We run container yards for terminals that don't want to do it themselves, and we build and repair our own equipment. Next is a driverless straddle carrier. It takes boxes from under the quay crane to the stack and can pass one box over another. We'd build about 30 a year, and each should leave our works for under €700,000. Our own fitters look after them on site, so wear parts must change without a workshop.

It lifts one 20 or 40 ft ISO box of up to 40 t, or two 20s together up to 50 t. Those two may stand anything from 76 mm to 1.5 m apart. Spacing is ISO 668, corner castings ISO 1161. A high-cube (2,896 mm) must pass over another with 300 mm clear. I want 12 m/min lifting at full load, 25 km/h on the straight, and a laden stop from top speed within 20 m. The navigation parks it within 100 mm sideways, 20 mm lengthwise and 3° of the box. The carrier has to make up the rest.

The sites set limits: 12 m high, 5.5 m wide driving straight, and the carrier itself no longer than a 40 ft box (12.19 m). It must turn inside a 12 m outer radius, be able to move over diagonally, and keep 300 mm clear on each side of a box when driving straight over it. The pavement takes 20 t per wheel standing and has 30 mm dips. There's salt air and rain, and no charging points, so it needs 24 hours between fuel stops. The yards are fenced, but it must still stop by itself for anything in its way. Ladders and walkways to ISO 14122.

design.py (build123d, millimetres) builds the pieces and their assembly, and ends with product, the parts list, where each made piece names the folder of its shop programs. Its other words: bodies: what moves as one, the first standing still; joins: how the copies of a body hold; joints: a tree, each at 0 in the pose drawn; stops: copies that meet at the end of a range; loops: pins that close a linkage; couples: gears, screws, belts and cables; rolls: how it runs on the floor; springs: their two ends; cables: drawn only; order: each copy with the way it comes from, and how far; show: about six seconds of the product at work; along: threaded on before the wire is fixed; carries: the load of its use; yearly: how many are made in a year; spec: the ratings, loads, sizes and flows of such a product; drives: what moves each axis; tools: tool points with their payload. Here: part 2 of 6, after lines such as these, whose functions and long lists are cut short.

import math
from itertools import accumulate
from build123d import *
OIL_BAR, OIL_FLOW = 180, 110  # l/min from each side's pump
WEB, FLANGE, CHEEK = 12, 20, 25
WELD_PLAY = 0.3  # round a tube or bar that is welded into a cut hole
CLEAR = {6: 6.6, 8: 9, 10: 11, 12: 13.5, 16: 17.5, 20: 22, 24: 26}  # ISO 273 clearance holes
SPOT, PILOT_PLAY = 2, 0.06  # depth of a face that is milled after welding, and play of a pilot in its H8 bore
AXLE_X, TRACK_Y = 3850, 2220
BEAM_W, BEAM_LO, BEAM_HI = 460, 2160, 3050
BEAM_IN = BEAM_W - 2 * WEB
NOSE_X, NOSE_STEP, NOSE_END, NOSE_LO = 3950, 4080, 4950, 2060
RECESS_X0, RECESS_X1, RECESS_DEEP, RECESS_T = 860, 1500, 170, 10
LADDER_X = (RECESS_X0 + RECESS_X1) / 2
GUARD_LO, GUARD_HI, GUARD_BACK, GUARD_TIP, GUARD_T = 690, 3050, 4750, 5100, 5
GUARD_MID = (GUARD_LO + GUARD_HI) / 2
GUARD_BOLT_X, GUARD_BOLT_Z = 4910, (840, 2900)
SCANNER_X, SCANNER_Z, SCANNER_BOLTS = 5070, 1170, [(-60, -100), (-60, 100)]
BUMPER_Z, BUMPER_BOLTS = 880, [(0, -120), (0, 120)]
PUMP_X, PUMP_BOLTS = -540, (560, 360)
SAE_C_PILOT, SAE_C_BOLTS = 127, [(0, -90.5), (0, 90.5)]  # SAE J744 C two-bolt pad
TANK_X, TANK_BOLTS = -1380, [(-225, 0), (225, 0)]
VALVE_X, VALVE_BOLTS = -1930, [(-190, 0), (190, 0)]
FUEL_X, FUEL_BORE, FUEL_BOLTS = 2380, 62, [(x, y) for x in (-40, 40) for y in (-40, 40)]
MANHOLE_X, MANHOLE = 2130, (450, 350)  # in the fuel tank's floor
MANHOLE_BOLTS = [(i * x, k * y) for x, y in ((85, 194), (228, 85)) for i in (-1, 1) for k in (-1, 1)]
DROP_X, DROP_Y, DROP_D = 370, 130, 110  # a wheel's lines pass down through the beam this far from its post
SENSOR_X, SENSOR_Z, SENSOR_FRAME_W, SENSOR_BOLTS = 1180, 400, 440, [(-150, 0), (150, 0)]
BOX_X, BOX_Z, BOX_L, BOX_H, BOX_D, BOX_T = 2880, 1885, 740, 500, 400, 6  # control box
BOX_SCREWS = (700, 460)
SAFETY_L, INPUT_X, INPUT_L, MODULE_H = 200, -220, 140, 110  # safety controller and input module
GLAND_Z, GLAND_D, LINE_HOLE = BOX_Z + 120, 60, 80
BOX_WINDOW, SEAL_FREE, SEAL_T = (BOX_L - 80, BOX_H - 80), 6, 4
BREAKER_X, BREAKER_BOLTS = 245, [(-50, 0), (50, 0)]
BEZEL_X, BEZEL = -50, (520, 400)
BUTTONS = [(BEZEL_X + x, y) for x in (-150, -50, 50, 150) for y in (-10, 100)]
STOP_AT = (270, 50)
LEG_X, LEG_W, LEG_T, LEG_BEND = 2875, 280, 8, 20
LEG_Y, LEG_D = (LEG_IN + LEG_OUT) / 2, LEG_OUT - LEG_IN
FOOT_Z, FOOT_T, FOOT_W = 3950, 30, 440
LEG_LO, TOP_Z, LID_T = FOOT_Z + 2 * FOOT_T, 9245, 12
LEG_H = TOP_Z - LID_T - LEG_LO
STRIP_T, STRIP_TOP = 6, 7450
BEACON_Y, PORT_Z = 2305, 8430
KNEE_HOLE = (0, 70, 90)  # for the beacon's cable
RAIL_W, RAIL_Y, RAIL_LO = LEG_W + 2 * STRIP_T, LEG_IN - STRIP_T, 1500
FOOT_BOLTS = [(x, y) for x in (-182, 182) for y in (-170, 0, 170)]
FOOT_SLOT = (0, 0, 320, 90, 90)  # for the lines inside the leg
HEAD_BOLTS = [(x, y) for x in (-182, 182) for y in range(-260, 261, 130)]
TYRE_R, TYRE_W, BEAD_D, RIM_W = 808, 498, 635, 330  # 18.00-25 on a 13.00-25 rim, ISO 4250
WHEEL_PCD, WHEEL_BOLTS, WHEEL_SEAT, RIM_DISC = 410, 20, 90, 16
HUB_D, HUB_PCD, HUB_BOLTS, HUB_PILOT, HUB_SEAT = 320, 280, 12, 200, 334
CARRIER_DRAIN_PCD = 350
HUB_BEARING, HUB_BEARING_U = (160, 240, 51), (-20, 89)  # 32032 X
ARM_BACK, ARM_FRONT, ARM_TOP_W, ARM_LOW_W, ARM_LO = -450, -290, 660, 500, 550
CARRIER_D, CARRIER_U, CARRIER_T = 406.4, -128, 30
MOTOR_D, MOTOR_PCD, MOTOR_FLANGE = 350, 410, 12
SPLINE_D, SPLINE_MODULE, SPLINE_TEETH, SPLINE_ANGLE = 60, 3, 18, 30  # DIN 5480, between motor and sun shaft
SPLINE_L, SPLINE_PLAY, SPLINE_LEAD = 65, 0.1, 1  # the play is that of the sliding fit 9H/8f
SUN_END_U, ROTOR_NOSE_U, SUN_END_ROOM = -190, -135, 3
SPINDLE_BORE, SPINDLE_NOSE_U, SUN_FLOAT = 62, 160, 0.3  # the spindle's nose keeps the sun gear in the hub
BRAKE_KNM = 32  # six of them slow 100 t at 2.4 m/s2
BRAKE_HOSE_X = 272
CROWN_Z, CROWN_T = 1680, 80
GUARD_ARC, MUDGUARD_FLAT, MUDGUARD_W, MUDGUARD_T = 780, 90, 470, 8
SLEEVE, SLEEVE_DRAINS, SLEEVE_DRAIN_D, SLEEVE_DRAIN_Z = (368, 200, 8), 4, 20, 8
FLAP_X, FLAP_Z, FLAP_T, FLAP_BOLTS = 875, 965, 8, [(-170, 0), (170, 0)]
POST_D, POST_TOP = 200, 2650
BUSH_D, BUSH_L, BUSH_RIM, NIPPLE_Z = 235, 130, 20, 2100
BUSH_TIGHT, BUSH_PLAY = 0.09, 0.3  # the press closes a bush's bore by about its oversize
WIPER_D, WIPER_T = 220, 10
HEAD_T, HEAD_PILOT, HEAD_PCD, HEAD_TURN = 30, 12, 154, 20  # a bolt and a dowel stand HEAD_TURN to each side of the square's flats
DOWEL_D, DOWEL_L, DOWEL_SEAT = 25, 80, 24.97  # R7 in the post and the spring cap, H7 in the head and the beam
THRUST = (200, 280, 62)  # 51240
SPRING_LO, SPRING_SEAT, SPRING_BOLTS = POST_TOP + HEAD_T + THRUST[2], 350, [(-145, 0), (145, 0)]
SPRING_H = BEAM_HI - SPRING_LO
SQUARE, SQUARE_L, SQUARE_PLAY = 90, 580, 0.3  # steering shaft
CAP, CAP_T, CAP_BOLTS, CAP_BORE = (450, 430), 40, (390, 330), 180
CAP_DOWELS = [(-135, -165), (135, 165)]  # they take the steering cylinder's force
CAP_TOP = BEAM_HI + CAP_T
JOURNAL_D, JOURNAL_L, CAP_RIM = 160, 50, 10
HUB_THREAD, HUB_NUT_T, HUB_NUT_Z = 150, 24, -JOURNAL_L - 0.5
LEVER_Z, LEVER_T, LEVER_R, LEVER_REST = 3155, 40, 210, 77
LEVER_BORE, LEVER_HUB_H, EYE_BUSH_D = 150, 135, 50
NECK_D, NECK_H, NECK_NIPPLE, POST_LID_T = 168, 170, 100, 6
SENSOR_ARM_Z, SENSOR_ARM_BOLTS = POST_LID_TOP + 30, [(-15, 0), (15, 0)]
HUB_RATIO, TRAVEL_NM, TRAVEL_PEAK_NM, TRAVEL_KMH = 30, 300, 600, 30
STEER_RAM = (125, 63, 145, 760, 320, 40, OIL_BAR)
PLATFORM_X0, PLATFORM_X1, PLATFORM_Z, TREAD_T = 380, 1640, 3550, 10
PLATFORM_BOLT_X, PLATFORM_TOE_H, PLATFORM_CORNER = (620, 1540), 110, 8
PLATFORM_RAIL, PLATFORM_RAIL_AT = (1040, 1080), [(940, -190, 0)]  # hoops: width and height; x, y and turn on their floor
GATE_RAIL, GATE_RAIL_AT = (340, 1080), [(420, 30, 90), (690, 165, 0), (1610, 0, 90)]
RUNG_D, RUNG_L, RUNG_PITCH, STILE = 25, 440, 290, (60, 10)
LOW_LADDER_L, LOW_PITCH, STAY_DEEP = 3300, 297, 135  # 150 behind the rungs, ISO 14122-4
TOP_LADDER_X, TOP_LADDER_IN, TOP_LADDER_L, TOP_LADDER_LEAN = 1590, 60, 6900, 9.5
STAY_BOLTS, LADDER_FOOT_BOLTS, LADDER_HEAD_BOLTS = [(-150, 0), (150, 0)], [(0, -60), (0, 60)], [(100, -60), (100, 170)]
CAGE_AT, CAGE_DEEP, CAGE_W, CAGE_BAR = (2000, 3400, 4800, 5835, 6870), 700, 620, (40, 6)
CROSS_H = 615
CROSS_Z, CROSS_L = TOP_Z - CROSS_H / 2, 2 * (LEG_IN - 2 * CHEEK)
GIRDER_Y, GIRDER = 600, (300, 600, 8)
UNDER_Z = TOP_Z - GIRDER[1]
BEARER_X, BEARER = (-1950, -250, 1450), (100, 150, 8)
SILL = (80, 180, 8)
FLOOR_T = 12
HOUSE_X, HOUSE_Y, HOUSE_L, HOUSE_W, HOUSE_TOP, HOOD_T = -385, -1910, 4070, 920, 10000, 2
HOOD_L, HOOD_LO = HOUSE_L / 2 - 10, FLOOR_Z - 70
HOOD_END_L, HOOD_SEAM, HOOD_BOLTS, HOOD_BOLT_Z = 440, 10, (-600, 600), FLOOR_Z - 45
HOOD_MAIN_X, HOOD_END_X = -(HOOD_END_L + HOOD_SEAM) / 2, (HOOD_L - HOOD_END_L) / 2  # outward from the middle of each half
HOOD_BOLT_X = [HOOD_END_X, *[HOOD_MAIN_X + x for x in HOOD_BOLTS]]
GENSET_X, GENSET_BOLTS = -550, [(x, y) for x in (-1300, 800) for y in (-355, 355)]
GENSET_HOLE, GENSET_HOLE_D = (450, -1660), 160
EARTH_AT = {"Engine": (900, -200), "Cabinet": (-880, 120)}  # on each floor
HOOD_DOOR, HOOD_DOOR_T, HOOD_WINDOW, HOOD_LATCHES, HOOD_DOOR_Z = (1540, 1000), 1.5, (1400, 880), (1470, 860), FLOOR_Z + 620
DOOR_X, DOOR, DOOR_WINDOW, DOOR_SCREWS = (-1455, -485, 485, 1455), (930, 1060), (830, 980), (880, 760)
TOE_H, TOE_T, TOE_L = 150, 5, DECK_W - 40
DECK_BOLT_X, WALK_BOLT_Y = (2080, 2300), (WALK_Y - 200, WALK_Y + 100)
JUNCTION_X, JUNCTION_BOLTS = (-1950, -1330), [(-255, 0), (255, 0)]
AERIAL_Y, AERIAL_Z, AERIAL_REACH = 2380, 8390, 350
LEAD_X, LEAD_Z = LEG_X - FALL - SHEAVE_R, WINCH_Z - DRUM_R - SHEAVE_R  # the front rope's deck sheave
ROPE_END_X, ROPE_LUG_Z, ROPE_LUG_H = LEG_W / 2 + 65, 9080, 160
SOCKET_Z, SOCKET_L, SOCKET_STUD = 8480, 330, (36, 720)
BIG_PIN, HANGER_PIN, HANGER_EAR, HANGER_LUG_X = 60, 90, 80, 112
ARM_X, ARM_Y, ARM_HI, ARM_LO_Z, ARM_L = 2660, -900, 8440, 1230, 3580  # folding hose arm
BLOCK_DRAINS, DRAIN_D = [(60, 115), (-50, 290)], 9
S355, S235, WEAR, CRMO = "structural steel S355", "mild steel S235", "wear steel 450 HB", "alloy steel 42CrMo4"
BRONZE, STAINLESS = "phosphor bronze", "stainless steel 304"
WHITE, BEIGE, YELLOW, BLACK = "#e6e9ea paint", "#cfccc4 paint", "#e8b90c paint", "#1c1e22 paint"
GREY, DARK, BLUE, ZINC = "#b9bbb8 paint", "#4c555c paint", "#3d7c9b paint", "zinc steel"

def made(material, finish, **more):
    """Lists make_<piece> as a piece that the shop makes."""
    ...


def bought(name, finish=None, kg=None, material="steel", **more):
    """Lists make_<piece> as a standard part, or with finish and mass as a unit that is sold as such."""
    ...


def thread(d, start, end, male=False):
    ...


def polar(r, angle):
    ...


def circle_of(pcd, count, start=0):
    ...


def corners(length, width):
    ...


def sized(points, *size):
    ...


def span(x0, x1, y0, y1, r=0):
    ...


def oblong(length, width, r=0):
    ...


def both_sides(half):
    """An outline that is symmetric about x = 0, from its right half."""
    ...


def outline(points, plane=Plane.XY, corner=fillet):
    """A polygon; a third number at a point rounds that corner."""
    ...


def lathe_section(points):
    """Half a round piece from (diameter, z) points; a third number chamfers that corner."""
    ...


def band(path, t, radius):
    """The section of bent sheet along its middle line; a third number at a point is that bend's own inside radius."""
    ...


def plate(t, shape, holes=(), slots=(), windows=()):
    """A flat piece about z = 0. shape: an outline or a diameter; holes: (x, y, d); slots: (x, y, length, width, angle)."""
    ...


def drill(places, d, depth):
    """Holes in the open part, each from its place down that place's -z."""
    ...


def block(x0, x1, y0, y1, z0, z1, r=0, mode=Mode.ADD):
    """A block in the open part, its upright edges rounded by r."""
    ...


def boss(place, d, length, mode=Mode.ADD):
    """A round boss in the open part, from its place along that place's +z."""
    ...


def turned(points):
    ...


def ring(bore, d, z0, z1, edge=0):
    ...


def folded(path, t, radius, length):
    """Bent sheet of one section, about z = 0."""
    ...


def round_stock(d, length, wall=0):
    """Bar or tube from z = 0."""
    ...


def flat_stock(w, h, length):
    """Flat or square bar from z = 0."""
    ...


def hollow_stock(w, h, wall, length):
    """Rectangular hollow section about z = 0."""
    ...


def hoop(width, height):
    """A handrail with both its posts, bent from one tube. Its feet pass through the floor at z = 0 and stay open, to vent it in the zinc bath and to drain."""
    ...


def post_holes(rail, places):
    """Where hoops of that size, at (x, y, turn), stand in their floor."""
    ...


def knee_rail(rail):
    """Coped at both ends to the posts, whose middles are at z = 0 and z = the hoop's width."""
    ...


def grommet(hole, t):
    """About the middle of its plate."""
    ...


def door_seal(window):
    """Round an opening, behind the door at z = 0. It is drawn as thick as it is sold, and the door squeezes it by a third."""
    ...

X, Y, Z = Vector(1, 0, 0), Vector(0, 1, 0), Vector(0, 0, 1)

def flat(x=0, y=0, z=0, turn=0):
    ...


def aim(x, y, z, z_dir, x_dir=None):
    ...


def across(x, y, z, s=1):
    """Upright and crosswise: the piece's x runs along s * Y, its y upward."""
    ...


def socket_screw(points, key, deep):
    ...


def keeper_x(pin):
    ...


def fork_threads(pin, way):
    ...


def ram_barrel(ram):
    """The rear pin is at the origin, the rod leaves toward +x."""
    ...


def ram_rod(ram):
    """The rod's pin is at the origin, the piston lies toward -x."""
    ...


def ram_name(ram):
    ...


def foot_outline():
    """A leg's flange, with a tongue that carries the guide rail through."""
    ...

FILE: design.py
@bought("magnet sensor bar for ground markers, 24 V 0.5 A, CAN", YELLOW, 9, "aluminium")
def make_magnet_sensor():
    with BuildPart() as bar:
        block(-200, 200, -60, 30, 0, 12)
        block(-230, 230, -150, -45, -50, 70, 10)
        drill([flat(x, y, 12) for x, y in SENSOR_BOLTS], CLEAR[12], 12)
    return bar.part


# ---------------------------------------------------------------- corner guards
GUARD_HALF = (BEAM_W + GUARD_T) / 2
GUARD_PATH = [(GUARD_BOLT_X - 30, GUARD_HALF), (5000, GUARD_HALF), (GUARD_TIP - GUARD_T / 2, 135)]


@made(S235, YELLOW)
def make_guard_shell():
    with BuildPart() as shell:
        extrude(band(GUARD_PATH + [(x, -y) for x, y in reversed(GUARD_PATH)], GUARD_T, 8), amount=GUARD_HI - GUARD_MID, both=True)
        with BuildSketch(Plane(across(GUARD_TIP, 0, SCANNER_Z + 95 - GUARD_MID))):
            RectangleRounded(190, 230, 15)
        extrude(amount=-GUARD_T, mode=Mode.SUBTRACT)
        drill([aim(GUARD_TIP, y, BUMPER_Z + z - GUARD_MID, X) for y, z in [*BUMPER_BOLTS, (0, 0)]], CLEAR[12], GUARD_T)
        drill([aim(GUARD_BOLT_X, s * (BEAM_W / 2 + GUARD_T), z - GUARD_MID, Y * s) for s in (-1, 1) for z in GUARD_BOLT_Z], CLEAR[10], GUARD_T)
    return shell.part


@made(S235, YELLOW)
def make_guard_shelf():
    half = [(NOSE_END + 2, BEAM_W / 2), (4994, BEAM_W / 2), (GUARD_TIP - GUARD_T, 129)]
    return plate(8, half + [(x, -y) for x, y in reversed(half)], [(SCANNER_X + x, y, 8) for x, y in SCANNER_BOLTS])


@made(S235, GREY)
def make_scanner_visor():
    return plate(GUARD_T, [(0, -110), (90, -110, 60), (90, 110, 60), (0, 110)])


@bought("outdoor safety laser scanner, 4 m protective and 40 m warning field, 24 V 1 A, Ethernet and two OSSD outputs", GREY, 3.7, "aluminium")
def make_laser_scanner():
    with BuildPart() as scanner:
        block(-80, -40, -115, 115, 0, 12)
        block(-80, 80, -78, 78, 0, 80, 30)
        revolve(lathe_section([(0, 80), (100, 80), (135, 160), (150, 160), (150, 185, 8), (0, 185)]), Axis.Z)
        drill([flat(x, y, 12) for x, y in SCANNER_BOLTS], CLEAR[8], 12)
    return scanner.part


@bought("safety contact bumper 400 x 340 x 480, two NC channels, 24 V", "black plastic", 14, "aluminium", threads=[thread(12, (x, y, 0), (x, y, 24)) for x, y in BUMPER_BOLTS])
def make_bumper():
    with BuildPart() as bumper:
        block(-130, 130, -225, 225, 0, 310, 20)
        block(-200, 200, -260, 240, 310, 350, 20)
        drill([aim(x, y, 0, -Z) for x, y in BUMPER_BOLTS], 12, 24)
    return bumper.part


def beacon():
    return turned([(0, -12), (12, -12), (12, 0), (70, 0), (70, 50), (100, 60), (100, 190, 25), (0, 190)])


@bought("amber LED beacon, 24 V 0.3 A, M12 stud", "#f08010 plastic", 0.6, "PC", threads=[thread(12, (0, 0, 0), (0, 0, -12), True)])
def make_amber_beacon():
    return beacon()


@bought("red LED beacon, 24 V 0.3 A, M12 stud", "#c0281e plastic", 0.6, "PC", threads=[thread(12, (0, 0, 0), (0, 0, -12), True)])
def make_red_beacon():
    return beacon()


# ---------------------------------------------------------------- hydraulic set of one side
@bought("upright flange motor, 400 V 37 kW, with SAE C pump pad", BLUE, 380, "cast iron", threads=[thread(16, (x, y, 0), (x, y, 30)) for x, y in SAE_C_BOLTS])
def make_pump_motor():
    with BuildPart() as motor:
        block(-305, 305, -215, 215, 0, 25, 30)
        revolve(lathe_section([(0, 25), (420, 25), (420, 90), (500, 130), (500, 760), (570, 760), (570, 960), (530, 980), (530, 1110, 60), (0, 1110)]), Axis.Z)
        with BuildSketch(Plane.XY.offset(150)):
            with PolarLocations(262, 20, 9):
                Rectangle(44, 12)
        extrude(amount=610)
        block(-440, -230, -170, 170, 130, 480, 30)
        drill([flat(x, y, 25) for x, y in corners(*PUMP_BOLTS)], CLEAR[20], 25)
        drill([flat(x, y, 30) for x, y in SAE_C_BOLTS], 16, 30)
        drill([flat(z=70)], SAE_C_PILOT + 0.1, 70)
    return motor.part


@bought(f"pressure-compensated axial piston pump, SAE C, {OIL_FLOW} l/min at {OIL_BAR} bar", BLACK, 48, "cast iron")
def make_oil_pump():
    """Hangs inside the beam"""
    with BuildPart() as pump:
        block(-70, 70, -110, 110, -14, 0, 50)
        boss(flat(z=-150), SAE_C_PILOT, 162)
        boss(flat(), 32, 56)
        block(-95, 95, -70, 70, -450, -150, 30)
        drill([flat(x, y) for x, y in SAE_C_BOLTS], CLEAR[16], 14)
    return pump.part


@bought("hydraulic tank 70 l with return filter and air cooler, fan 24 V 8 A", WHITE, 110)
def make_oil_tank():
    with BuildPart() as tank:
        block(-250, 250, -60, 60, 0, 12)
        block(-190, 190, -200, 200, 0, 500, 15)
        block(-160, 160, -180, 180, 500, 930, 15)
        boss(flat(z=930), 170, 110)
        with Locations(*[(0, s * 180, z) for s in (-1, 1) for z in range(570, 900, 56)]):
            Box(260, 40, 38, mode=Mode.SUBTRACT)
        drill([flat(x, y, 12) for x, y in TANK_BOLTS], CLEAR[12], 12)
    return tank.part


@bought("sectional proportional valve bank with a pressure limit for each section and two monitored dump valves, 250 bar, 24 V 6 A, CAN", BLACK, 42, "cast iron")
def make_valve_bank():
    with BuildPart() as bank:
        block(-215, 215, -50, 50, 0, 12)
        block(-160, 160, -80, 80, 0, 170)
        for x in (-120, -40, 40, 120):
            boss(aim(x, -160, 100, Y), 55, 320)
        drill([flat(x, y, 12) for x, y in VALVE_BOLTS], CLEAR[12], 12)
    return bank.part


@bought("diaphragm accumulator 3.5 l, 250 bar, M20 stud", DARK, 14, threads=[thread(20, (0, 0, 0), (0, 0, -20), True)])
def make_accumulator():
    return turned([(0, -20), (20, -20), (20, 0), (70, 0), (70, 40), (180, 40, 45), (180, 300, 45), (50, 300), (50, 340), (0, 340)])


def tank_unit(points):
    """A round unit on a square flange, whose O-ring seals on the tank's top."""
    with BuildPart() as unit:
        block(-55, 55, -55, 55, 0, 10, 12)
        revolve(lathe_section(points), Axis.Z)
        drill([flat(x, y, 10) for x, y in FUEL_BOLTS], CLEAR[8], 10)
    return unit.part


@bought("dry-break fuel filler DN 50 with breather, flange and O-ring", ZINC, 2.5)
def make_fuel_filler():
    return tank_unit([(0, -20), (60, -20), (60, 90), (85, 90), (85, 130, 6), (0, 130)])


@bought("in-tank diesel lift pump with level sender, flange and O-ring, 24 V 3 A, 150 l/h at 2 bar", ZINC, 3)
def make_fuel_pump():
    deep = BEAM_LO + 2 * FLANGE - BEAM_HI
    return tank_unit([(0, deep), (58, deep), (58, deep + 160), (25, deep + 160), (25, -20), (60, -20), (60, 50, 4), (0, 50)])


@bought("tank manhole cover {} x {} with NBR gasket and drain plug".format(*MANHOLE), ZINC, 15)
def make_tank_cover():
    with BuildPart() as cover:
        with BuildSketch():
            SlotOverall(MANHOLE[0] + 76, MANHOLE[1] + 76)
        extrude(amount=10)
        boss(flat(), 50, 22)
        with BuildSketch():
            RegularPolygon(13.5, 6, major_radius=False)
        extrude(amount=32)
        drill([flat(x, y, 10) for x, y in MANHOLE_BOLTS], CLEAR[10], 10)
    return cover.part


@bought(f"rubber grommet for a {DROP_D} mm hole, {FLANGE} mm plate", "black rubber", 0.04, "rubber EPDM")
def make_beam_grommet():
    return grommet(DROP_D, FLANGE)


@bought(f"rubber grommet for an {LINE_HOLE} mm hole, {WEB} mm plate", "black rubber", 0.02, "rubber EPDM")
def make_web_grommet():
    return grommet(LINE_HOLE, WEB)


@bought(f"rubber grommet for a {GENSET_HOLE_D} mm hole, {FLOOR_T} mm plate", "black rubber", 0.04, "rubber NBR")
def make_floor_grommet():
    return grommet(GENSET_HOLE_D, FLOOR_T)


@bought(f"membrane cable entry for a {GLAND_D} mm hole, {BOX_T} mm plate, IP65", "black rubber", 0.03, "rubber EPDM")
def make_box_grommet():
    """The membrane that seals and grips the cables is left open"""
    return grommet(GLAND_D, BOX_T)


# ---------------------------------------------------------------- control boxes
@made(S235, GREY)
def make_box_side():
    return plate(BOX_T, span(-BOX_D / 2, BOX_D / 2, -BOX_H / 2, BEAM_LO - BOX_Z), [(0, GLAND_Z - BOX_Z, GLAND_D)])


@made(S235, GREY)
def make_box_wrapper():
    """Roof, back and floor; x points out of the door."""
    top, back = BOX_H / 2 - 1.5, 1.5 - BOX_D / 2
    with BuildPart() as wrapper:
        extrude(band([(BOX_D / 2, top), (back, top), (back, -top), (BOX_D / 2, -top)], 3, 4), amount=BOX_L / 2 - BOX_T, both=True)
        drill([aim(back + 1.5, y, x + z, X) for x in (BREAKER_X, 0, INPUT_X) for z, y in BREAKER_BOLTS], CLEAR[6], 3)
    return wrapper.part


@made(S235, GREY)
def make_box_front():
    return plate(BOX_T, oblong(BOX_L, BOX_H), sized(corners(*BOX_SCREWS), 6), windows=[oblong(*BOX_WINDOW, 20)])


@made(STAINLESS, "stainless steel")
def make_box_door():
    return plate(2, oblong(BOX_L - 14, BOX_H - 14, 10), sized(corners(*BOX_SCREWS), CLEAR[6]) + sized([*BUTTONS, STOP_AT], 22.3))  # IEC 60947 22 mm holes


@made(STAINLESS, "stainless steel")
def make_box_bezel():
    return plate(BOX_T, oblong(*BEZEL, 30), windows=[oblong(BEZEL[0] - 60, BEZEL[1] - 60, 15)])


DOOR_SEAL = f"self-adhesive EPDM foam strip 10 x {SEAL_FREE}"


@bought(f"{DOOR_SEAL}, 2.2 m", "black rubber", 0.02, "foam")
def make_box_seal():
    return door_seal(BOX_WINDOW)


@bought(f"{DOOR_SEAL}, 3.7 m", "black rubber", 0.035, "foam")
def make_cabinet_seal():
    return door_seal(DOOR_WINDOW)


@bought(f"weld-on spacer 18 x {CLEAR[6]} x {SEAL_T}", "stainless steel", 0.007, STAINLESS)
def make_door_spacer():
    return ring(CLEAR[6], 18, -SEAL_T, 0)


MODULE_THREADS = [thread(6, (x, y, 0), (x, y, 14)) for x, y in BREAKER_BOLTS]


def box_module(length):
    """Bolted to the control box's back, with its terminals on top"""
    with BuildPart() as module:
        block(-length / 2, length / 2, -MODULE_H / 2, MODULE_H / 2, 0, 70, 5)
        drill([flat(x, y, 14) for x, y in BREAKER_BOLTS], 6, 14)
    return module.part


@bought("distribution block 24 V 40 A with five electronic breakers and through terminals", GREY, 0.5, "PA6", threads=MODULE_THREADS)
def make_breaker_block():
    return box_module(INPUT_L)


@bought("safety controller PL e, 24 V: eight two-channel inputs for contacts or OSSDs, cross-fault test, latch with monitored reset, four safe outputs, CANopen Safety", "#e8b90c plastic", 0.9, "PC", threads=MODULE_THREADS)
def make_safety_controller():
    return box_module(SAFETY_L)


@bought("input module 24 V, CANopen, with 16 digital inputs and a powered CAN port", GREY, 0.4, "PC", threads=MODULE_THREADS)
def make_input_module():
    return box_module(INPUT_L)


BUTTON_NECK, BUTTON_THREADS = [(0, -45), (19, -45), (19, -16), (22, -16), (22, 0)], [thread(22, (0, 0, 0), (0, 0, -16), True)]


@bought("ring nut M22 x 1.5 for panel buttons", "black plastic", 0.003, "PA6", threads=[thread(22, (0, 0, 0), (0, 0, 8))])
def make_button_nut():
    return ring(22, 30, 0, 8)


@bought("emergency stop button 22 mm, 60 mm head, 2 NC, 24 V 3 A", "red plastic", 0.09, "PA6", threads=BUTTON_THREADS)
def make_stop_button():
    return turned([*BUTTON_NECK, (36, 0), (36, 22), (60, 22), (60, 40, 7), (0, 40)])


@bought("emergency stop station, 2 NC, 24 V 3 A, M16 stud", GREY, 1.2, "aluminium", threads=[thread(16, (0, 0, 0), (0, 0, -18), True)])
def make_stop_station():
    with BuildPart() as station:
        revolve(lathe_section([(0, -18), (16, -18), (16, 0), (40, 0), (40, 60), (0, 60)]), Axis.Z)
        block(-90, 90, -50, 50, 60, 260, 12)
        boss(aim(0, 0, 160, Y), 36, 75)
        boss(aim(0, 70, 160, Y), 70, 20)
    return station.part


@bought("service push button 22 mm, 1 NO, 24 V 3 A", "black plastic", 0.04, "PA6", threads=BUTTON_THREADS)
def make_service_button():
    return turned([*BUTTON_NECK, (40, 0), (40, 16, 3), (0, 16)])


# ---------------------------------------------------------------- platforms and ladders
def tread_slots(xs, ys, length):
    return sized([(x, y) for x in xs for y in ys], length, 30, 0)


@made(S355, ZINC)
def make_platform():
    side, notch, half = BEAM_W / 2, BEAM_W / 2 - RECESS_DEEP + RECESS_T + STAY_DEEP, RUNG_L / 2 + STILE[1]
    r = PLATFORM_CORNER
    shape = [(PLATFORM_X0, -side, r), (PLATFORM_X1, -side, r), (PLATFORM_X1, side, r), (LADDER_X + half, side), (LADDER_X + half, notch), (LADDER_X - half, notch), (LADDER_X - half, side), (PLATFORM_X0, side, r)]
    holes = [(x, s * (BEAM_IN - FLANGE) / 2, CLEAR[10]) for x in PLATFORM_BOLT_X for s in (-1, 1)] + [(TOP_LADDER_X, y - TOP_LADDER_IN, 8) for _, y in LADDER_FOOT_BOLTS]
    holes += post_holes(PLATFORM_RAIL, PLATFORM_RAIL_AT) + post_holes(GATE_RAIL, GATE_RAIL_AT)
    return plate(TREAD_T, shape, holes, tread_slots((720, 1220), (-120, -55, 10, 75), 440))


def toe_board():
    """One bent strip round a platform, open at the lower ladder"""
    t, edge, half = TOE_T / 2, (BEAM_W + TOE_T) / 2, RUNG_L / 2 + STILE[1] + 5
    path = [(LADDER_X - half, edge), (PLATFORM_X0 - t, edge), (PLATFORM_X0 - t, -edge), (PLATFORM_X1 + t, -edge), (PLATFORM_X1 + t, edge), (LADDER_X + half, edge)]
    return folded(path, TOE_T, PLATFORM_CORNER, PLATFORM_TOE_H)


@made(S235, ZINC)
def make_left_toe_board():
    return toe_board()


@made(S235, ZINC)
def make_right_toe_board():
    """Notched for the caged ladder's foot; it lies upside down, so its upper edge is at -z"""
    edge, high = (BEAM_W + TOE_T) / 2, PLATFORM_TOE_H / 2
    with BuildPart() as board:
        add(toe_board())
        block(TOP_LADDER_X - 27, TOP_LADDER_X + 27, -edge - TOE_T, TOE_T - edge, -high, high - TREAD_T, mode=Mode.SUBTRACT)
    return board.part


@made(S235, ZINC)
def make_platform_rail():
    return hoop(*PLATFORM_RAIL)


@made(S235, ZINC)
def make_platform_knee_rail():
    return knee_rail(PLATFORM_RAIL)


@made(S235, ZINC)
def make_gate_rail():
    return hoop(*GATE_RAIL)


@made(S235, ZINC)
def make_gate_knee_rail():
    return knee_rail(GATE_RAIL)


@made(S235, ZINC)
def make_low_stile():
    return flat_stock(*STILE, LOW_LADDER_L)


@made(S235, ZINC)
def make_rung():
    return round_stock(RUNG_D, RUNG_L)


@made(S235, ZINC)
def make_ladder_stay():
    """Stands the ladder off the back of its recess."""
    wide, t = STILE
    with BuildPart() as stay:
        extrude(band(both_sides([((RUNG_L + t) / 2, STAY_DEEP), ((RUNG_L + t) / 2, t / 2)]), t, 16), amount=wide / 2, both=True)
        drill([aim(x, t, 0, Y) for x, _ in STAY_BOLTS], CLEAR[10], t)
    return stay.part


@made(S235, ZINC)
def make_top_stile():
    """Two lengths make one side of the caged ladder."""
    return flat_stock(*STILE, TOP_LADDER_L / 2)


CAGE_PATH = both_sides([(RUNG_L / 2 + STILE[1] + 3, -30), (RUNG_L / 2 + STILE[1] + 3, 70), (CAGE_W / 2, 200), (CAGE_W / 2, CAGE_DEEP, 270)])


@made(S235, ZINC)
def make_cage_hoop():
    return folded(CAGE_PATH, 6, 10, 50)


@made(S235, ZINC)
def make_cage_bar():
    return flat_stock(*CAGE_BAR, CAGE_AT[-1] - CAGE_AT[0] + 50)


@made(S235, ZINC)
def make_ladder_head():
    """The top step, which ties the ladder to the leg's lid."""
    middle = TRACK_Y - TOP_LADDER_IN - LEG_Y
    return plate(8, span(75, 360, middle - RUNG_L / 2, middle + RUNG_L / 2), sized(LADDER_HEAD_BOLTS, CLEAR[10]))


@made(S235, ZINC)
def make_ladder_foot():
    return plate(WEB, oblong(50, RUNG_L), sized(LADDER_FOOT_BOLTS, CLEAR[8]))


@made(S235, ZINC)
def make_ladder_toe_plate():
    """Closes the toe board's notch over the ladder's foot"""
    return flat_stock(50, TOE_T, PLATFORM_TOE_H - TREAD_T - WEB)


# ================================================================ legs
@made(S355, WHITE)
def make_leg_half():
    """Two of these channels, welded edge to edge, make a leg."""
    back, side = (LEG_W - LEG_T) / 2, (LEG_D - LEG_T) / 2
    with BuildPart() as half:
        extrude(band([(0, side), (back, side), (back, -side), (0, -side)], LEG_T, LEG_BEND), amount=LEG_H)
        drill([aim(LEG_W / 2, 0, PORT_Z - LEG_LO, X)], 270, LEG_T)
    return half.part


@made(WEAR, BLACK)
def make_guide_strip():
    side = (RAIL_W - STRIP_T) / 2
    return folded(both_sides([(side, 200), (side, STRIP_T / 2)]), STRIP_T, LEG_BEND + LEG_T - 2, STRIP_TOP - LEG_LO)


@made(S355, WHITE)
def make_leg_flange():
    return plate(FOOT_T, foot_outline(), sized(FOOT_BOLTS, CLEAR[24]), [FOOT_SLOT])


@made(S355, WHITE)
def make_leg_lid():
    return plate(LID_T, oblong(LEG_W, LEG_D, LEG_BEND + LEG_T), [(0, BEACON_Y - LEG_Y, 12), *sized(LADDER_HEAD_BOLTS, 10)])


@made(S355, WHITE)
def make_leg_diaphragm():
    """Carries the cross beam's bottom flange on through the leg, as the lid does its top flange"""
    return plate(FLANGE, oblong(LEG_W - 2 * LEG_T, LEG_D - 2 * LEG_T, LEG_BEND), [KNEE_HOLE])


@made(S355, WHITE)
def make_leg_head_plate():
    return plate(CHEEK, oblong(FOOT_W, CROSS_H), sized(HEAD_BOLTS, 24))


@made(S355, DARK)
def make_aerial_bracket():
    with BuildPart() as bracket:
        add(plate(CHEEK, [(0, -180), (AERIAL_REACH, -30), (AERIAL_REACH, 30), (0, 180)]))
        drill([aim(AERIAL_REACH, 0, 0, X)], 16, 30)
    return bracket.part


@bought("wireless LAN boom aerial, M16 stud", DARK, 2.5, "aluminium", threads=[thread(16, (0, 0, 0), (0, 0, -24), True)])
def make_boom_aerial():
    return turned([(0, -24), (16, -24), (16, 0), (50, 0), (50, 150), (110, 150), (110, 260), (60, 260), (60, 700), (0, 700)])


# ================================================================ wheel units; round pieces on the axle have z = u
POST_BOLTS, POST_DOWELS = circle_of(HEAD_PCD, 4, HEAD_TURN), circle_of(HEAD_PCD, 4, -HEAD_TURN)
ARM_OUTLINE = both_sides([(ARM_TOP_W / 2, CROWN_Z - TYRE_R), (ARM_LOW_W / 2, ARM_LO - TYRE_R, 150)])
CARRIER_DRAINS = circle_of(CARRIER_DRAIN_PCD, 4)
ARM_LEAN = math.degrees(math.atan2((ARM_TOP_W - ARM_LOW_W) / 2, CROWN_Z - ARM_LO))


@made(S355, WHITE)
def make_yoke_crown():
    return plate(CROWN_T, both_sides([(ARM_TOP_W / 2, ARM_BACK), (ARM_TOP_W / 2, ARM_FRONT + 20), (190, 215, 150)]), [(0, 0, POST_D + 0.1)])


@made(S355, WHITE)
def make_yoke_back():
    return plate(FLANGE, ARM_OUTLINE, [(0, 0, MOTOR_D), *sized(circle_of(MOTOR_PCD, 4, 45), 16)])


@made(S355, WHITE)
def make_yoke_front():
    """Its round foot shields the brake."""
    with BuildPart() as front:
        with BuildSketch():
            add(outline(ARM_OUTLINE))
            Circle(325)
            Circle((CARRIER_D + WELD_PLAY) / 2, mode=Mode.SUBTRACT)
        extrude(amount=FLANGE / 2, both=True)
        drill([flat(BRAKE_HOSE_X, 0, FLANGE / 2)], 22, FLANGE)
    return front.part


@made(S355, WHITE)
def make_yoke_edge():
    return plate(FLANGE, span(ARM_BACK + FLANGE, ARM_FRONT - FLANGE, -900, -1))


@made(S355, WHITE)
def make_carrier_tube():
    """Houses the travel motor"""
    return round_stock(CARRIER_D, CARRIER_U - ARM_BACK - FLANGE, 20)


@made(S355, WHITE)
def make_carrier_face():
    """The hub's pilot bore and seat are milled after welding, and the motor's bore in the yoke's back is bored in line with them"""
    with BuildPart() as face:
        boss(flat(), 430, CARRIER_T)
        drill([flat(z=CARRIER_T)], HUB_PILOT, CARRIER_T)
        drill([flat(z=CARRIER_T)], HUB_SEAT, SPOT)
        drill([flat(x, y, CARRIER_T) for x, y in circle_of(HUB_PCD, HUB_BOLTS)], CLEAR[24], CARRIER_T)
        drill([flat(x, y, CARRIER_T) for x, y in CARRIER_DRAINS], DRAIN_D, CARRIER_T)
    return face.part


@made(CRMO, "chrome")
def make_wheel_post():
    """Turns and slides in the two bushes"""
    length = POST_TOP - CROWN_Z
    with BuildPart() as post:
        boss(flat(), POST_D - BUSH_PLAY, length)
        drill([flat(x, y, length) for x, y in POST_BOLTS], 24, 45)
        drill([flat(x, y, length) for x, y in POST_DOWELS], DOWEL_SEAT, 45)
    return post.part


@made(S355, BLACK)
def make_dust_sleeve():
    """Water runs out through the notches in its foot."""
    with BuildPart() as sleeve:
        add(round_stock(*SLEEVE))
        drill([flat(turn=360 * k / SLEEVE_DRAINS) * aim(SLEEVE[0] / 2, 0, SLEEVE_DRAIN_Z, X) for k in range(SLEEVE_DRAINS)], SLEEVE_DRAIN_D, 2 * SLEEVE[2])
    return sleeve.part


def mudguard_side(sweep):
    """Half a mudguard's middle line, from the flat under the crown round the tyre."""
    top, reach = CROWN_Z - MUDGUARD_T / 2, (GUARD_ARC + MUDGUARD_T / 2) * math.tan(math.radians(sweep / 2))
    corner = (MUDGUARD_FLAT + reach, top, GUARD_ARC)
    if sweep < 60:
        dx, dz = polar(reach + 40, -sweep)
        return [corner, (corner[0] + dx, top + dz)]
    x = FLAP_X - MUDGUARD_T / 2
    return [corner, (x, top - (x - corner[0]) * math.tan(math.radians(sweep))), (x, FLAP_Z - 25)]


def mudguard(other_sweep, flaps):
    path = [(-x, *rest) for x, *rest in reversed(mudguard_side(other_sweep))] + mudguard_side(72)
    with BuildPart() as guard:
        extrude(band(path, MUDGUARD_T, 12), amount=MUDGUARD_W / 2, both=True)
        drill([aim(e * FLAP_X, FLAP_Z, z, X * e) for e in flaps for z, _ in FLAP_BOLTS], 8, MUDGUARD_T)
    return guard.part


@made(S235, WHITE)
def make_end_mudguard():
    return mudguard(48, [1])


@made(S235, WHITE)
def make_middle_mudguard():
    return mudguard(72, [-1, 1])


@made(S235, WHITE)
def make_mudguard_stay():
    """From the yoke's back round the tyre to the mudguard; x runs out from the middle of the mudguard's arc."""
    wide, t = STILE
    back, out = ARM_BACK - t / 2, GUARD_ARC + MUDGUARD_T + t / 2
    return folded([(160, back), (250, back), (out, ARM_FRONT - 30), (out, 65 - MUDGUARD_W / 2)], t, 16, wide)


@made("rubber", "black rubber")
def make_mud_flap():
    return plate(FLAP_T, span(-MUDGUARD_W / 2, MUDGUARD_W / 2, -600, 50, 15), sized(FLAP_BOLTS, CLEAR[8]))


@made(STAINLESS, "stainless steel")
def make_flap_strip():
    return plate(4, oblong(MUDGUARD_W - 10, 40, 8), sized(FLAP_BOLTS, CLEAR[8]))


WHEEL = "wheel: port tyre 18.00-25, 40 PR, 10 bar, 19 t, on a five-piece rim 13.00-25"


@bought(WHEEL, "black rubber", 370, "rubber")
def make_tyre():
    bead, wall = BEAD_D / 2, TYRE_W / 2
    half = [(bead, RIM_W / 2), (385, RIM_W / 2), (470, wall, 120), (TYRE_R, wall, 110)]
    for groove in (105, 35):
        half += [(TYRE_R, groove + 9), (TYRE_R - 20, groove + 6), (TYRE_R - 20, groove - 6), (TYRE_R, groove - 9)]
    with BuildPart() as tyre:
        revolve(outline(half + [(r, -u, *rest) for r, u, *rest in reversed(half)], Plane.XZ), Axis.Z)
        air = [(bead, 110), (480, 195, 80), (720, 195, 80)]
        revolve(outline(air + [(r, -u, *rest) for r, u, *rest in reversed(air)], Plane.XZ), Axis.Z, mode=Mode.SUBTRACT)
    return tyre.part

@bought(WHEEL, "#34373b paint", 135)
def make_rim():
    seat, lip, well, disc = RIM_W / 2, RIM_W / 2 + 20, BEAD_D - 24, WHEEL_SEAT + RIM_DISC
    with BuildPart() as rim:
        barrel = [(well, -lip), (760, -lip, 8), (760, -seat), (BEAD_D, -seat), (BEAD_D, seat), (760, seat), (760, lip, 8), (670, lip), (660, lip + 14), (well, lip + 14)]
        revolve(lathe_section(barrel + [(well, disc), (HUB_D + 0.5, disc), (HUB_D + 0.5, WHEEL_SEAT), (well, WHEEL_SEAT)]), Axis.Z)
        drill([flat(x, y, disc) for x, y in circle_of(WHEEL_PCD, WHEEL_BOLTS)], CLEAR[24], RIM_DISC)
    return rim.part


WET_BRAKE = f"spring-applied, oil-released wet multi-disc brake of {BRAKE_KNM} kN m"
DRIVE_HUB = f"planetary wheel hub gearbox {HUB_RATIO}:1, 20 kN m, with taper roller bearings 32032 X, face seal and {WET_BRAKE}"
IDLER_HUB = f"idler wheel hub, 19 t, with taper roller bearings 32032 X, face seal and {WET_BRAKE}"
SPINDLE_U = CARRIER_U + CARRIER_T - SPOT
SPINDLE_THREADS = [thread(24, (x, y, SPINDLE_U), (x, y, SPINDLE_U + 35)) for x, y in circle_of(HUB_PCD, HUB_BOLTS)]
HUB_THREADS = [thread(24, (x, y, WHEEL_SEAT), (x, y, WHEEL_SEAT - 35)) for x, y in circle_of(WHEEL_PCD, WHEEL_BOLTS)]


def spindle():
    """Pilot, flange, seal seat, bearing seats and lock nut"""
    bore, _, wide = HUB_BEARING
    first, last = HUB_BEARING_U[0], HUB_BEARING_U[1] + wide
    with BuildPart() as piece:
        flange = [(SPINDLE_BORE, SPINDLE_U - 25), (HUB_PILOT - PILOT_PLAY, SPINDLE_U - 25, 1), (HUB_PILOT - PILOT_PLAY, SPINDLE_U), (330, SPINDLE_U), (330, SPINDLE_U + 35), (200, SPINDLE_U + 35)]
        revolve(lathe_section(flange + [(200, first), (bore, first), (bore, last), (190, last), (190, SPINDLE_NOSE_U), (SPINDLE_BORE, SPINDLE_NOSE_U)]), Axis.Z)
        drill([flat(x, y, SPINDLE_U + 35) for x, y in circle_of(HUB_PCD, HUB_BOLTS)], 24, 35)
    return piece.part


def wheel_hub(nose):
    _, d, wide = HUB_BEARING
    shoulders = HUB_BEARING_U[0] + wide, HUB_BEARING_U[1]
    with BuildPart() as hub:
        inside = [(0, 200), (72, 200), (72, 163), (d, 163), (d, shoulders[1]), (d - 20, shoulders[1]), (d - 20, shoulders[0]), (d, shoulders[0]), (d, -58)]
        revolve(lathe_section(inside + [(HUB_D, -58), (HUB_D, WHEEL_SEAT - 35), (470, WHEEL_SEAT - 35), (470, WHEEL_SEAT), (HUB_D, WHEEL_SEAT), *nose]), Axis.Z)
        drill([flat(x, y, WHEEL_SEAT) for x, y in circle_of(WHEEL_PCD, WHEEL_BOLTS)], 24, 35)
    return hub.part


def hub_bearing():
    """Cone, rollers and cup as one ring"""
    return ring(HUB_BEARING[0] + 0.06, HUB_BEARING[1], 0, HUB_BEARING[2], 2.5)


def hub_seal():
    return ring(200.1, HUB_BEARING[1], -55, -35)


def wet_brake():
    """Its housing is fast to the spindle's flange, and its plates are splined to the hub"""
    back, flange = SPINDLE_U + 5, SPINDLE_U + 35
    with BuildPart() as brake:
        revolve(lathe_section([(330, back), (480, back, 8), (480, 45, 8), (HUB_D + 2, 45), (HUB_D + 2, flange), (330, flange)]), Axis.Z)
        block(220, 290, -30, 30, SPINDLE_U, flange, 10)
    return brake.part


def spline_section(inner_d, outer_d, play=0):
    """The DIN 5480 spline between two diameters. Each involute flank is one arc"""
    pitch_d, angle = SPLINE_MODULE * SPLINE_TEETH, math.radians(SPLINE_ANGLE)
    thick = SPLINE_MODULE * math.pi / 2 + (SPLINE_D - pitch_d - 1.1 * SPLINE_MODULE) * math.tan(angle) - play

    def flank(tooth, side, d):
        slope = math.acos(pitch_d * math.cos(angle) / d)
        half = thick / pitch_d + (math.tan(angle) - angle) - (math.tan(slope) - slope)
        return polar(d / 2, 360 * tooth / SPLINE_TEETH + side * math.degrees(half))

    with BuildSketch() as section:
        with BuildLine():
            for k in range(SPLINE_TEETH):
                for side in (-1, 1):
                    ThreePointArc(*[flank(k, side, d) for d in (inner_d, (inner_d + outer_d) / 2, outer_d)])
                RadiusArc(flank(k, 1, outer_d), flank(k, -1, outer_d), outer_d / 2)
                RadiusArc(flank(k + 1, -1, inner_d), flank(k, 1, inner_d), inner_d / 2)
        make_face()
    return section.sketch


@bought(DRIVE_HUB, "steel", 52, threads=SPINDLE_THREADS)
def make_drive_spindle():
    return spindle()


@bought(DRIVE_HUB, BLACK, 115, threads=HUB_THREADS)
def make_drive_hub():
    return wheel_hub([(HUB_D, 205, 20), (150, 205), (140, 222), (0, 222)])


@bought(DRIVE_HUB, "ground steel", 9)
def make_sun_shaft():
    """It floats between the planets and the motor's rotor, in which its spline DIN 5480 W 60 x 3 x 18 slides"""
    root, tip, gear = SPLINE_D - 2.2 * SPLINE_MODULE, SPLINE_D - 0.2 * SPLINE_MODULE, SPINDLE_NOSE_U + SUN_FLOAT
    with BuildPart() as shaft:
        end = [(0, SUN_END_U), (SPLINE_D, SUN_END_U, SPLINE_MODULE + SPLINE_LEAD)]
        revolve(lathe_section(end + [(SPLINE_D, gear), (71.8, gear), (71.8, 199.8), (0, 199.8)]), Axis.Z)
        with BuildSketch(Plane.XY.offset(SUN_END_U + SPLINE_L)):
            Circle(SPLINE_D)
            add(spline_section(root, tip, SPLINE_PLAY), mode=Mode.SUBTRACT)
        extrude(amount=-SPLINE_L, mode=Mode.SUBTRACT)
    return shaft.part


@bought(DRIVE_HUB, "ground steel", 7.8)
def make_drive_bearing():
    return hub_bearing()


@bought(DRIVE_HUB, "blackened steel", 1.2)
def make_drive_seal():
    return hub_seal()


@bought(DRIVE_HUB, BLACK, 85, "cast iron")
def make_drive_brake():
    return wet_brake()


@bought(IDLER_HUB, "steel", 52, threads=SPINDLE_THREADS)
def make_idler_spindle():
    return spindle()


@bought(IDLER_HUB, "#34373b paint", 105, threads=HUB_THREADS)
def make_idler_hub():
    return wheel_hub([(HUB_D, 222, 6), (50, 222), (50, 232), (0, 232)])


@bought(IDLER_HUB, "ground steel", 7.8)
def make_idler_bearing():
    return hub_bearing()


@bought(IDLER_HUB, "blackened steel", 1.2)
def make_idler_seal():
    return hub_seal()


@bought(IDLER_HUB, BLACK, 85, "cast iron")
def make_idler_brake():
    return wet_brake()


TRAVEL_MOTOR = f"oil-cooled permanent-magnet wheel motor with resolver and thermistors, 480 V 55 kW, {TRAVEL_NM} N m rated, {TRAVEL_PEAK_NM} N m peak, 3000 rpm"


@bought(TRAVEL_MOTOR, WHITE, 105)
def make_travel_stator():
    back = ARM_BACK - MOTOR_FLANGE
    with BuildPart() as stator:
        inside = [(90.06, -155), (90.06, -199.8), (222, -199.8), (222, -400.2), (90.06, -400.2), (90.06, -440), (0, -440)]
        revolve(lathe_section([(0, back), (450, back), (450, ARM_BACK), (MOTOR_D - PILOT_PLAY, ARM_BACK), (MOTOR_D - PILOT_PLAY, -155, 1), *inside]), Axis.Z)
        drill([flat(x, y, ARM_BACK) for x, y in circle_of(MOTOR_PCD, 4, 45)], CLEAR[16], MOTOR_FLANGE)
    return stator.part


@bought(TRAVEL_MOTOR, "steel", 48)
def make_travel_rotor():
    """Its hollow nose has the spline DIN 5480 N 60 x 3 x 18, deeper than the sun shaft reaches"""
    bore, floor = SPLINE_D - 2 * SPLINE_MODULE, SUN_END_U - SUN_END_ROOM
    with BuildPart() as rotor:
        nose = [(90, ROTOR_NOSE_U), (bore, ROTOR_NOSE_U, SPLINE_MODULE + SPLINE_LEAD), (bore, floor), (0, floor)]
        revolve(lathe_section([(0, -438), (90, -438), (90, -400), (220, -400), (220, -200), (90, -200), *nose]), Axis.Z)
        with BuildSketch(Plane.XY.offset(floor)):
            add(spline_section(bore, SPLINE_D))
        extrude(amount=ROTOR_NOSE_U - floor, mode=Mode.SUBTRACT)
    return rotor.part


@bought(TRAVEL_MOTOR, GREY, 1.5, "aluminium")
def make_travel_resolver():
    """With the motor's oil, power and signal sockets on its upper side"""
    with BuildPart() as resolver:
        block(-70, 70, -60, 110, ARM_BACK - MOTOR_FLANGE - 34, ARM_BACK - MOTOR_FLANGE, 25)
    return resolver.part


@made(S355, WHITE)
def make_carrier_cover():
    return plate(MOTOR_FLANGE, 450, sized(circle_of(MOTOR_PCD, 4, 45), CLEAR[16]))


# ---------------------------------------------------------------- suspension and steering
def flanged_bush(bore, d, length, rim_d, rim, mouth):
    """The rim's underside lies on z = 0. mouth: the bore's points at the rim."""
    seat = d + BUSH_TIGHT
    return turned([(bore, -length), (seat, -length, 1), (seat, 0), (rim_d, 0), (rim_d, rim, 1), *mouth])


@made(BRONZE, "bronze")
def make_post_bush():
    floor = BUSH_RIM - WIPER_T - 1
    return flanged_bush(POST_D, BUSH_D, BUSH_L, 260, BUSH_RIM, [(WIPER_D, BUSH_RIM, 1), (WIPER_D, floor), (POST_D, floor)])


@bought(f"metal-cased NBR wiper {POST_D} x {WIPER_D} x {WIPER_T}", "black rubber", 0.08, "rubber NBR")
def make_post_wiper():
    """In the mouth of the lower bush"""
    return turned([(WIPER_D + 0.06, 0), (WIPER_D + 0.06, 7), (POST_D + 6, 7), (POST_D + 2, WIPER_T), (POST_D - 1, WIPER_T), (POST_D + 2, 5), (POST_D + 2, 0)])


@made(BRONZE, "bronze")
def make_cap_bush():
    return flanged_bush(JOURNAL_D, CAP_BORE, JOURNAL_L - CAP_RIM, 210, CAP_RIM, [(JOURNAL_D, CAP_RIM, 1)])


@made(CRMO, "blackened steel")
def make_post_head():
    """The rebound stop and the seat of the thrust bearing. It takes the steering torque on its square and gives it to the post by dowels"""
    top = HEAD_T + HEAD_PILOT
    with BuildPart() as head:
        revolve(lathe_section([(0, 0), (THRUST[1], 0, 1), (THRUST[1], HEAD_T), (THRUST[0] + 0.06, HEAD_T), (THRUST[0] + 0.06, top, 1), (0, top)]), Axis.Z)
        drill([flat(x, y, top) for x, y in POST_BOLTS], CLEAR[24], top)
        drill([flat(x, y, top) for x, y in POST_DOWELS], DOWEL_D, top)
        Box(SQUARE, SQUARE, 2 * top, mode=Mode.SUBTRACT)
    return head.part


@bought(f"hardened dowel pin with pulling thread, ISO 8735 {DOWEL_D} m6 x {DOWEL_L}", "ground steel", 0.29)
def make_post_dowel():
    return turned([(0, -DOWEL_L / 2), (DOWEL_D + 0.015, -DOWEL_L / 2, 1.5), (DOWEL_D + 0.015, DOWEL_L / 2, 1.5), (0, DOWEL_L / 2)])


@bought("socket head cap screw ISO 4762 M24 x 80, 10.9, with locking patch", "blackened steel", 0.44, threads=[thread(24, (0, 0, -9), (0, 0, -80), True)])
def make_post_screw():
    return socket_screw([(0, -80), (24, -80, 1.5), (24, 0), (36, 0), (36, 24, 2), (0, 24)], 19, 12)


@made(CRMO, "blackened steel")
def make_steering_shaft():
    """Hardened and ground where it slides"""
    return flat_stock(SQUARE - SQUARE_PLAY, SQUARE - SQUARE_PLAY, SQUARE_L)


@bought("thrust ball bearing 51240, 200 x 280 x 62", "ground steel", 12)
def make_thrust_bearing():
    """Both washers and the balls as one ring; the upper washer stands still with the spring"""
    return ring(THRUST[0], THRUST[1], 0, THRUST[2], 2)


SPRING_THREADS = [thread(16, (x, y, SPRING_H), (x, y, SPRING_H - 30)) for x, y in SPRING_BOLTS]


@bought("hollow rubber spring with bonded end plates, 340 x 200, free length 420, progressive: 64 kN at 112 mm, 146 kN at 162 mm, 330 kN at 212 mm", "black rubber", 26, "rubber NR", threads=SPRING_THREADS)
def make_rubber_spring():
    """Its upper end plate is bolted under the cap and centres it in the top flange"""
    under = SPRING_H - 35
    folds = [(340 if k % 2 else 290, under * k / 8) for k in range(9)]
    with BuildPart() as spring:
        revolve(lathe_section([(THRUST[0], SPRING_H), (THRUST[0], 0), *folds, (SPRING_SEAT - 0.4, under, 1), (SPRING_SEAT - 0.4, SPRING_H)]), Axis.Z)
        drill([flat(x, y, SPRING_H) for x, y in SPRING_BOLTS], 16, 30)
    return spring.part


@made(S355, WHITE)
def make_spring_cap():
    with BuildPart() as cap:
        add(plate(CAP_T, oblong(*CAP, 40), [(0, 0, CAP_BORE), *sized(corners(*CAP_BOLTS), CLEAR[20]), *sized(SPRING_BOLTS, CLEAR[16]), *sized(CAP_DOWELS, DOWEL_SEAT)]))
        drill([aim(x, CAP[1] / 2, 0, Y) for x, _ in SENSOR_ARM_BOLTS], 8, 16)
    return cap.part


@made(CRMO, BLACK, threads=[thread(HUB_THREAD, (0, 0, HUB_NUT_Z - 5), (0, 0, HUB_NUT_Z - HUB_NUT_T - 2), True)])
def make_lever_hub():
    """Its shoulder runs on the cap's bush at z = 0; the steering shaft slides in its square bore, which the neck above keeps in grease."""
    journal, top, end = JOURNAL_D - BUSH_PLAY, LEVER_Z - LEVER_T / 2 - CAP_TOP - CAP_RIM, HUB_NUT_Z - HUB_NUT_T - 2
    with BuildPart() as hub:
        relief = [(journal, HUB_NUT_Z), (HUB_THREAD - 3, HUB_NUT_Z), (HUB_THREAD - 3, HUB_NUT_Z - 5), (HUB_THREAD, HUB_NUT_Z - 5)]
        revolve(lathe_section([(0, LEVER_HUB_H), (LEVER_BORE, LEVER_HUB_H, 1), (LEVER_BORE, top), (200, top, 1), (200, 0), (journal, 0), *relief, (HUB_THREAD, end, 1.5), (0, end)]), Axis.Z)
        Box(SQUARE, SQUARE, 2 * LEVER_HUB_H, mode=Mode.SUBTRACT)
    return hub.part


@bought("self-locking shaft nut GUK M150 x 2", "steel", 2, threads=[thread(HUB_THREAD, (0, 0, 0), (0, 0, -HUB_NUT_T))])
def make_hub_nut():
    with BuildPart() as nut:
        with BuildSketch():
            Circle(97.5)
            Circle(HUB_THREAD / 2, mode=Mode.SUBTRACT)
            with PolarLocations(97.5, 4):
                Rectangle(12, 14, mode=Mode.SUBTRACT)
        extrude(amount=-HUB_NUT_T)
    return nut.part


@made(S355, BLACK)
def make_steering_lever():
    """Slim on its +y side, where the cylinder's fork comes round."""
    with BuildPart() as lever:
        with BuildSketch():
            Circle(95)
            add(outline([(0, -93), (LEVER_R + 55, -46, 42), (LEVER_R + 55, 50, 42), (0, 50)]))
            Circle((LEVER_BORE + WELD_PLAY) / 2, mode=Mode.SUBTRACT)
            with Locations((LEVER_R, 0)):
                Circle(EYE_BUSH_D / 2, mode=Mode.SUBTRACT)
        extrude(amount=LEVER_T / 2, both=True)
    return lever.part


@made(S235, BLACK)
def make_post_neck():
    with BuildPart() as neck:
        add(round_stock(NECK_D, NECK_H, 8))
        drill([aim(0, NECK_D / 2, NECK_NIPPLE, Y)], 6, 10)
    return neck.part


@made(S235, WHITE)
def make_post_lid():
    return plate(POST_LID_T, 340)


@made(S235, WHITE)
def make_sensor_arm():
    high, out = SENSOR_ARM_Z - BEAM_HI, (CAP[1] + WEB) / 2
    with BuildPart() as arm:
        extrude(band([(out, 1), (out, high - WEB / 2), (-30, high - WEB / 2)], WEB, 20), amount=30, both=True)
        drill([aim(0, high, 0, Y)], 12, WEB)
        drill([aim(out + WEB / 2, CAP_T / 2, z, X) for z, _ in SENSOR_ARM_BOLTS], CLEAR[8], WEB)
    return arm.part


@bought("two-channel magnetic angle encoder, 24 V, CANopen Safety, M12 nose", "black plastic", 0.25, "aluminium", threads=[thread(12, (0, 0, 0), (0, 0, -23), True)])
def make_steering_encoder():
    return turned([(0, -23), (12, -23), (12, 0), (58, 0), (58, 40, 3), (0, 40)])


@bought("grease nipple M6, DIN 71412 A, straight", ZINC, 0.003, threads=[thread(6, (0, 0, 0), (0, 0, -5.5), True)])
def make_grease_nipple():
    """Fills the room between a post's two bushes, or the neck over its steering shaft"""
    with BuildPart() as nipple:
        with BuildSketch():
            RegularPolygon(3.5, 6, major_radius=False, rotation=30)
        extrude(amount=3)
        revolve(lathe_section([(0, -5.5), (6, -5.5, 0.6), (6, 3), (4.9, 4.4), (4.9, 5.8), (6.5, 6.8), (6.5, 7.9), (3.2, 10.5), (2, 10.5), (2, 10), (0, 10)]), Axis.Z)
        drill([flat(z=3)], 2.5, 8.5)
        with Locations((0, 0, 9.6)):
            Sphere(0.9)
    return nipple.part


@bought("MAGNET 15x5")
def make_encoder_magnet():
    return round_stock(15, 5)


@bought(ram_name(STEER_RAM), BLACK, 38, threads=fork_threads(40, 1))
def make_steering_barrel():
    return ram_barrel(STEER_RAM)


@bought(ram_name(STEER_RAM), "chrome", 20, threads=fork_threads(40, -1))
def make_steering_rod():
    return ram_rod(STEER_RAM)


# ================================================================ top frame
@made(S355, WHITE)
def make_cross_web():
    return plate(WEB, oblong(CROSS_L, CROSS_H))


@made(S355, WHITE)
def make_cross_flange():
    return plate(FLANGE, oblong(LEG_W - 2 * WEB, CROSS_L))


@made(S355, WHITE)
def make_cross_end():
    return plate(CHEEK, oblong(FOOT_W, CROSS_H), sized(HEAD_BOLTS, CLEAR[24]))


@made(S355, WHITE)
def make_girder():
    with BuildPart() as girder:
        add(hollow_stock(*GIRDER, 2 * LEG_X - LEG_W))
        drill([aim(0, GIRDER[1] / 2, x, Y) for x in (*DECK_BOLT_X, *[x + dx for x in JUNCTION_X for dx, _ in JUNCTION_BOLTS])], 8, GIRDER[2])
    return girder.part


@made(S355, WHITE)
def make_girder_tie():
    return hollow_stock(*BEARER, 2 * GIRDER_Y - GIRDER[0])


BEARER_HALF = 2305  # to the middle of its bevelled end


@made(S355, WHITE)
def make_bearer():
    high = BEARER[1] / 2
    with BuildPart() as bearer:
        add(hollow_stock(*BEARER, 2 * (BEARER_HALF + high) + 20))
        extrude(outline([(high, BEARER_HALF + high), (-high, BEARER_HALF - high), (-high, high - BEARER_HALF), (high, -BEARER_HALF - high)], Plane.YZ), amount=BEARER[0], both=True, mode=Mode.INTERSECT)
        drill([aim(0, high, y, Y) for y in WALK_BOLT_Y], 8, BEARER[2])
    return bearer.part


@made(S355, WHITE)
def make_cross_diaphragm():
    """Behind a rope lug"""
    return plate(WEB, oblong(LEG_W - 2 * WEB, CROSS_H - 2 * FLANGE, 15))


@made(S235, WHITE)
def make_cross_cover():
    return plate(BOX_T, oblong(130, 170, 60))


@made(S355, WHITE)
def make_rope_lug():
    """On a cross beam's web. A rope's adjusting rod passes through it, with a nut above and below."""
    web = LEG_W / 2 - ROPE_END_X
    with BuildPart() as anchor:
        add(plate(80, [(web, -ROPE_LUG_H), (45, -ROPE_LUG_H, 10), (45, 0, 10), (web, 0)]))
        drill([aim(0, 0, 0, Y)], SOCKET_STUD[0] + 2, ROPE_LUG_H)
    return anchor.part


@made(S355, WHITE)
def make_lead_cheek():
    """Its root reaches both flanges of the cross beam."""
    root, top = LEAD_X + LEG_W / 2 - LEG_X, TOP_Z - LEAD_Z
    return plate(FLANGE, [(root, top - CROSS_H + 5), (75, -65, 71), (75, 75, 71), (root, top - 5)], [(0, 0, BIG_PIN), (-keeper_x(BIG_PIN), 0, 8)])


@made(S355, WHITE)
def make_arm_hanger():
    web, under = LEG_X - LEG_W / 2 - ARM_X, TOP_Z - CROSS_H - ARM_HI
    return plate(CHEEK, [(-42, -42, 38), (42, -42, 38), (web, under), (web, under + 200), (-42, under + 60)], [(0, 0, 30)])


# ---------------------------------------------------------------- power unit
@made(S355, DARK)
def make_engine_sill():
    with BuildPart() as sill:
        add(hollow_stock(*SILL, HOUSE_L))
        drill([aim(SILL[0] / 2, HOOD_BOLT_Z - UNDER_Z - SILL[1] / 2, e * (HOUSE_L / 4 + x), X) for e in (-1, 1) for x in HOOD_BOLT_X], 8, SILL[2])
    return sill.part


@made(S355, DARK)
def make_engine_floor():
    holes = [(GENSET_X - HOUSE_X + x, y, 12) for x, y in GENSET_BOLTS] + [(GENSET_HOLE[0] - HOUSE_X, GENSET_HOLE[1] - HOUSE_Y, GENSET_HOLE_D), (*EARTH_AT["Engine"], 8)]
    return plate(FLOOR_T, oblong(HOUSE_L, HOUSE_W), holes, windows=[span(-1450, -300, -260, 260, 80)])


def hood_section(length, bolts):
    """Outer side and roof."""
    side, top = (HOUSE_W + HOOD_T) / 2, HOUSE_TOP - HOOD_T / 2
    with BuildPart() as hood:
        extrude(band([(-side, HOOD_LO), (-side, top), (side + HOOD_T / 2, top)], HOOD_T, 4), amount=length / 2, both=True)
        drill([aim(-HOUSE_W / 2, HOOD_BOLT_Z, x, X) for x in bolts], CLEAR[8], HOOD_T)
    return hood.part


@made(STAINLESS, BEIGE)
def make_engine_hood():
    return hood_section(HOOD_L - HOOD_END_L - HOOD_SEAM, HOOD_BOLTS)


@made(STAINLESS, BEIGE)
def make_hood_end():
    return hood_section(HOOD_END_L, [0])


@made(STAINLESS, "stainless steel")
def make_hood_side():
    holes = [(x, HOOD_BOLT_Z, CLEAR[8]) for x in HOOD_BOLT_X] + [(HOOD_MAIN_X + x, HOOD_DOOR_Z + z, CLEAR[6]) for x, z in corners(*HOOD_LATCHES)]
    window = [(HOOD_MAIN_X + x, HOOD_DOOR_Z + z, r) for x, z, r in oblong(*HOOD_WINDOW, 30)]
    return plate(HOOD_T, span(-HOOD_L / 2, HOOD_L / 2, HOOD_LO, HOUSE_TOP - HOOD_T), holes, windows=[window])
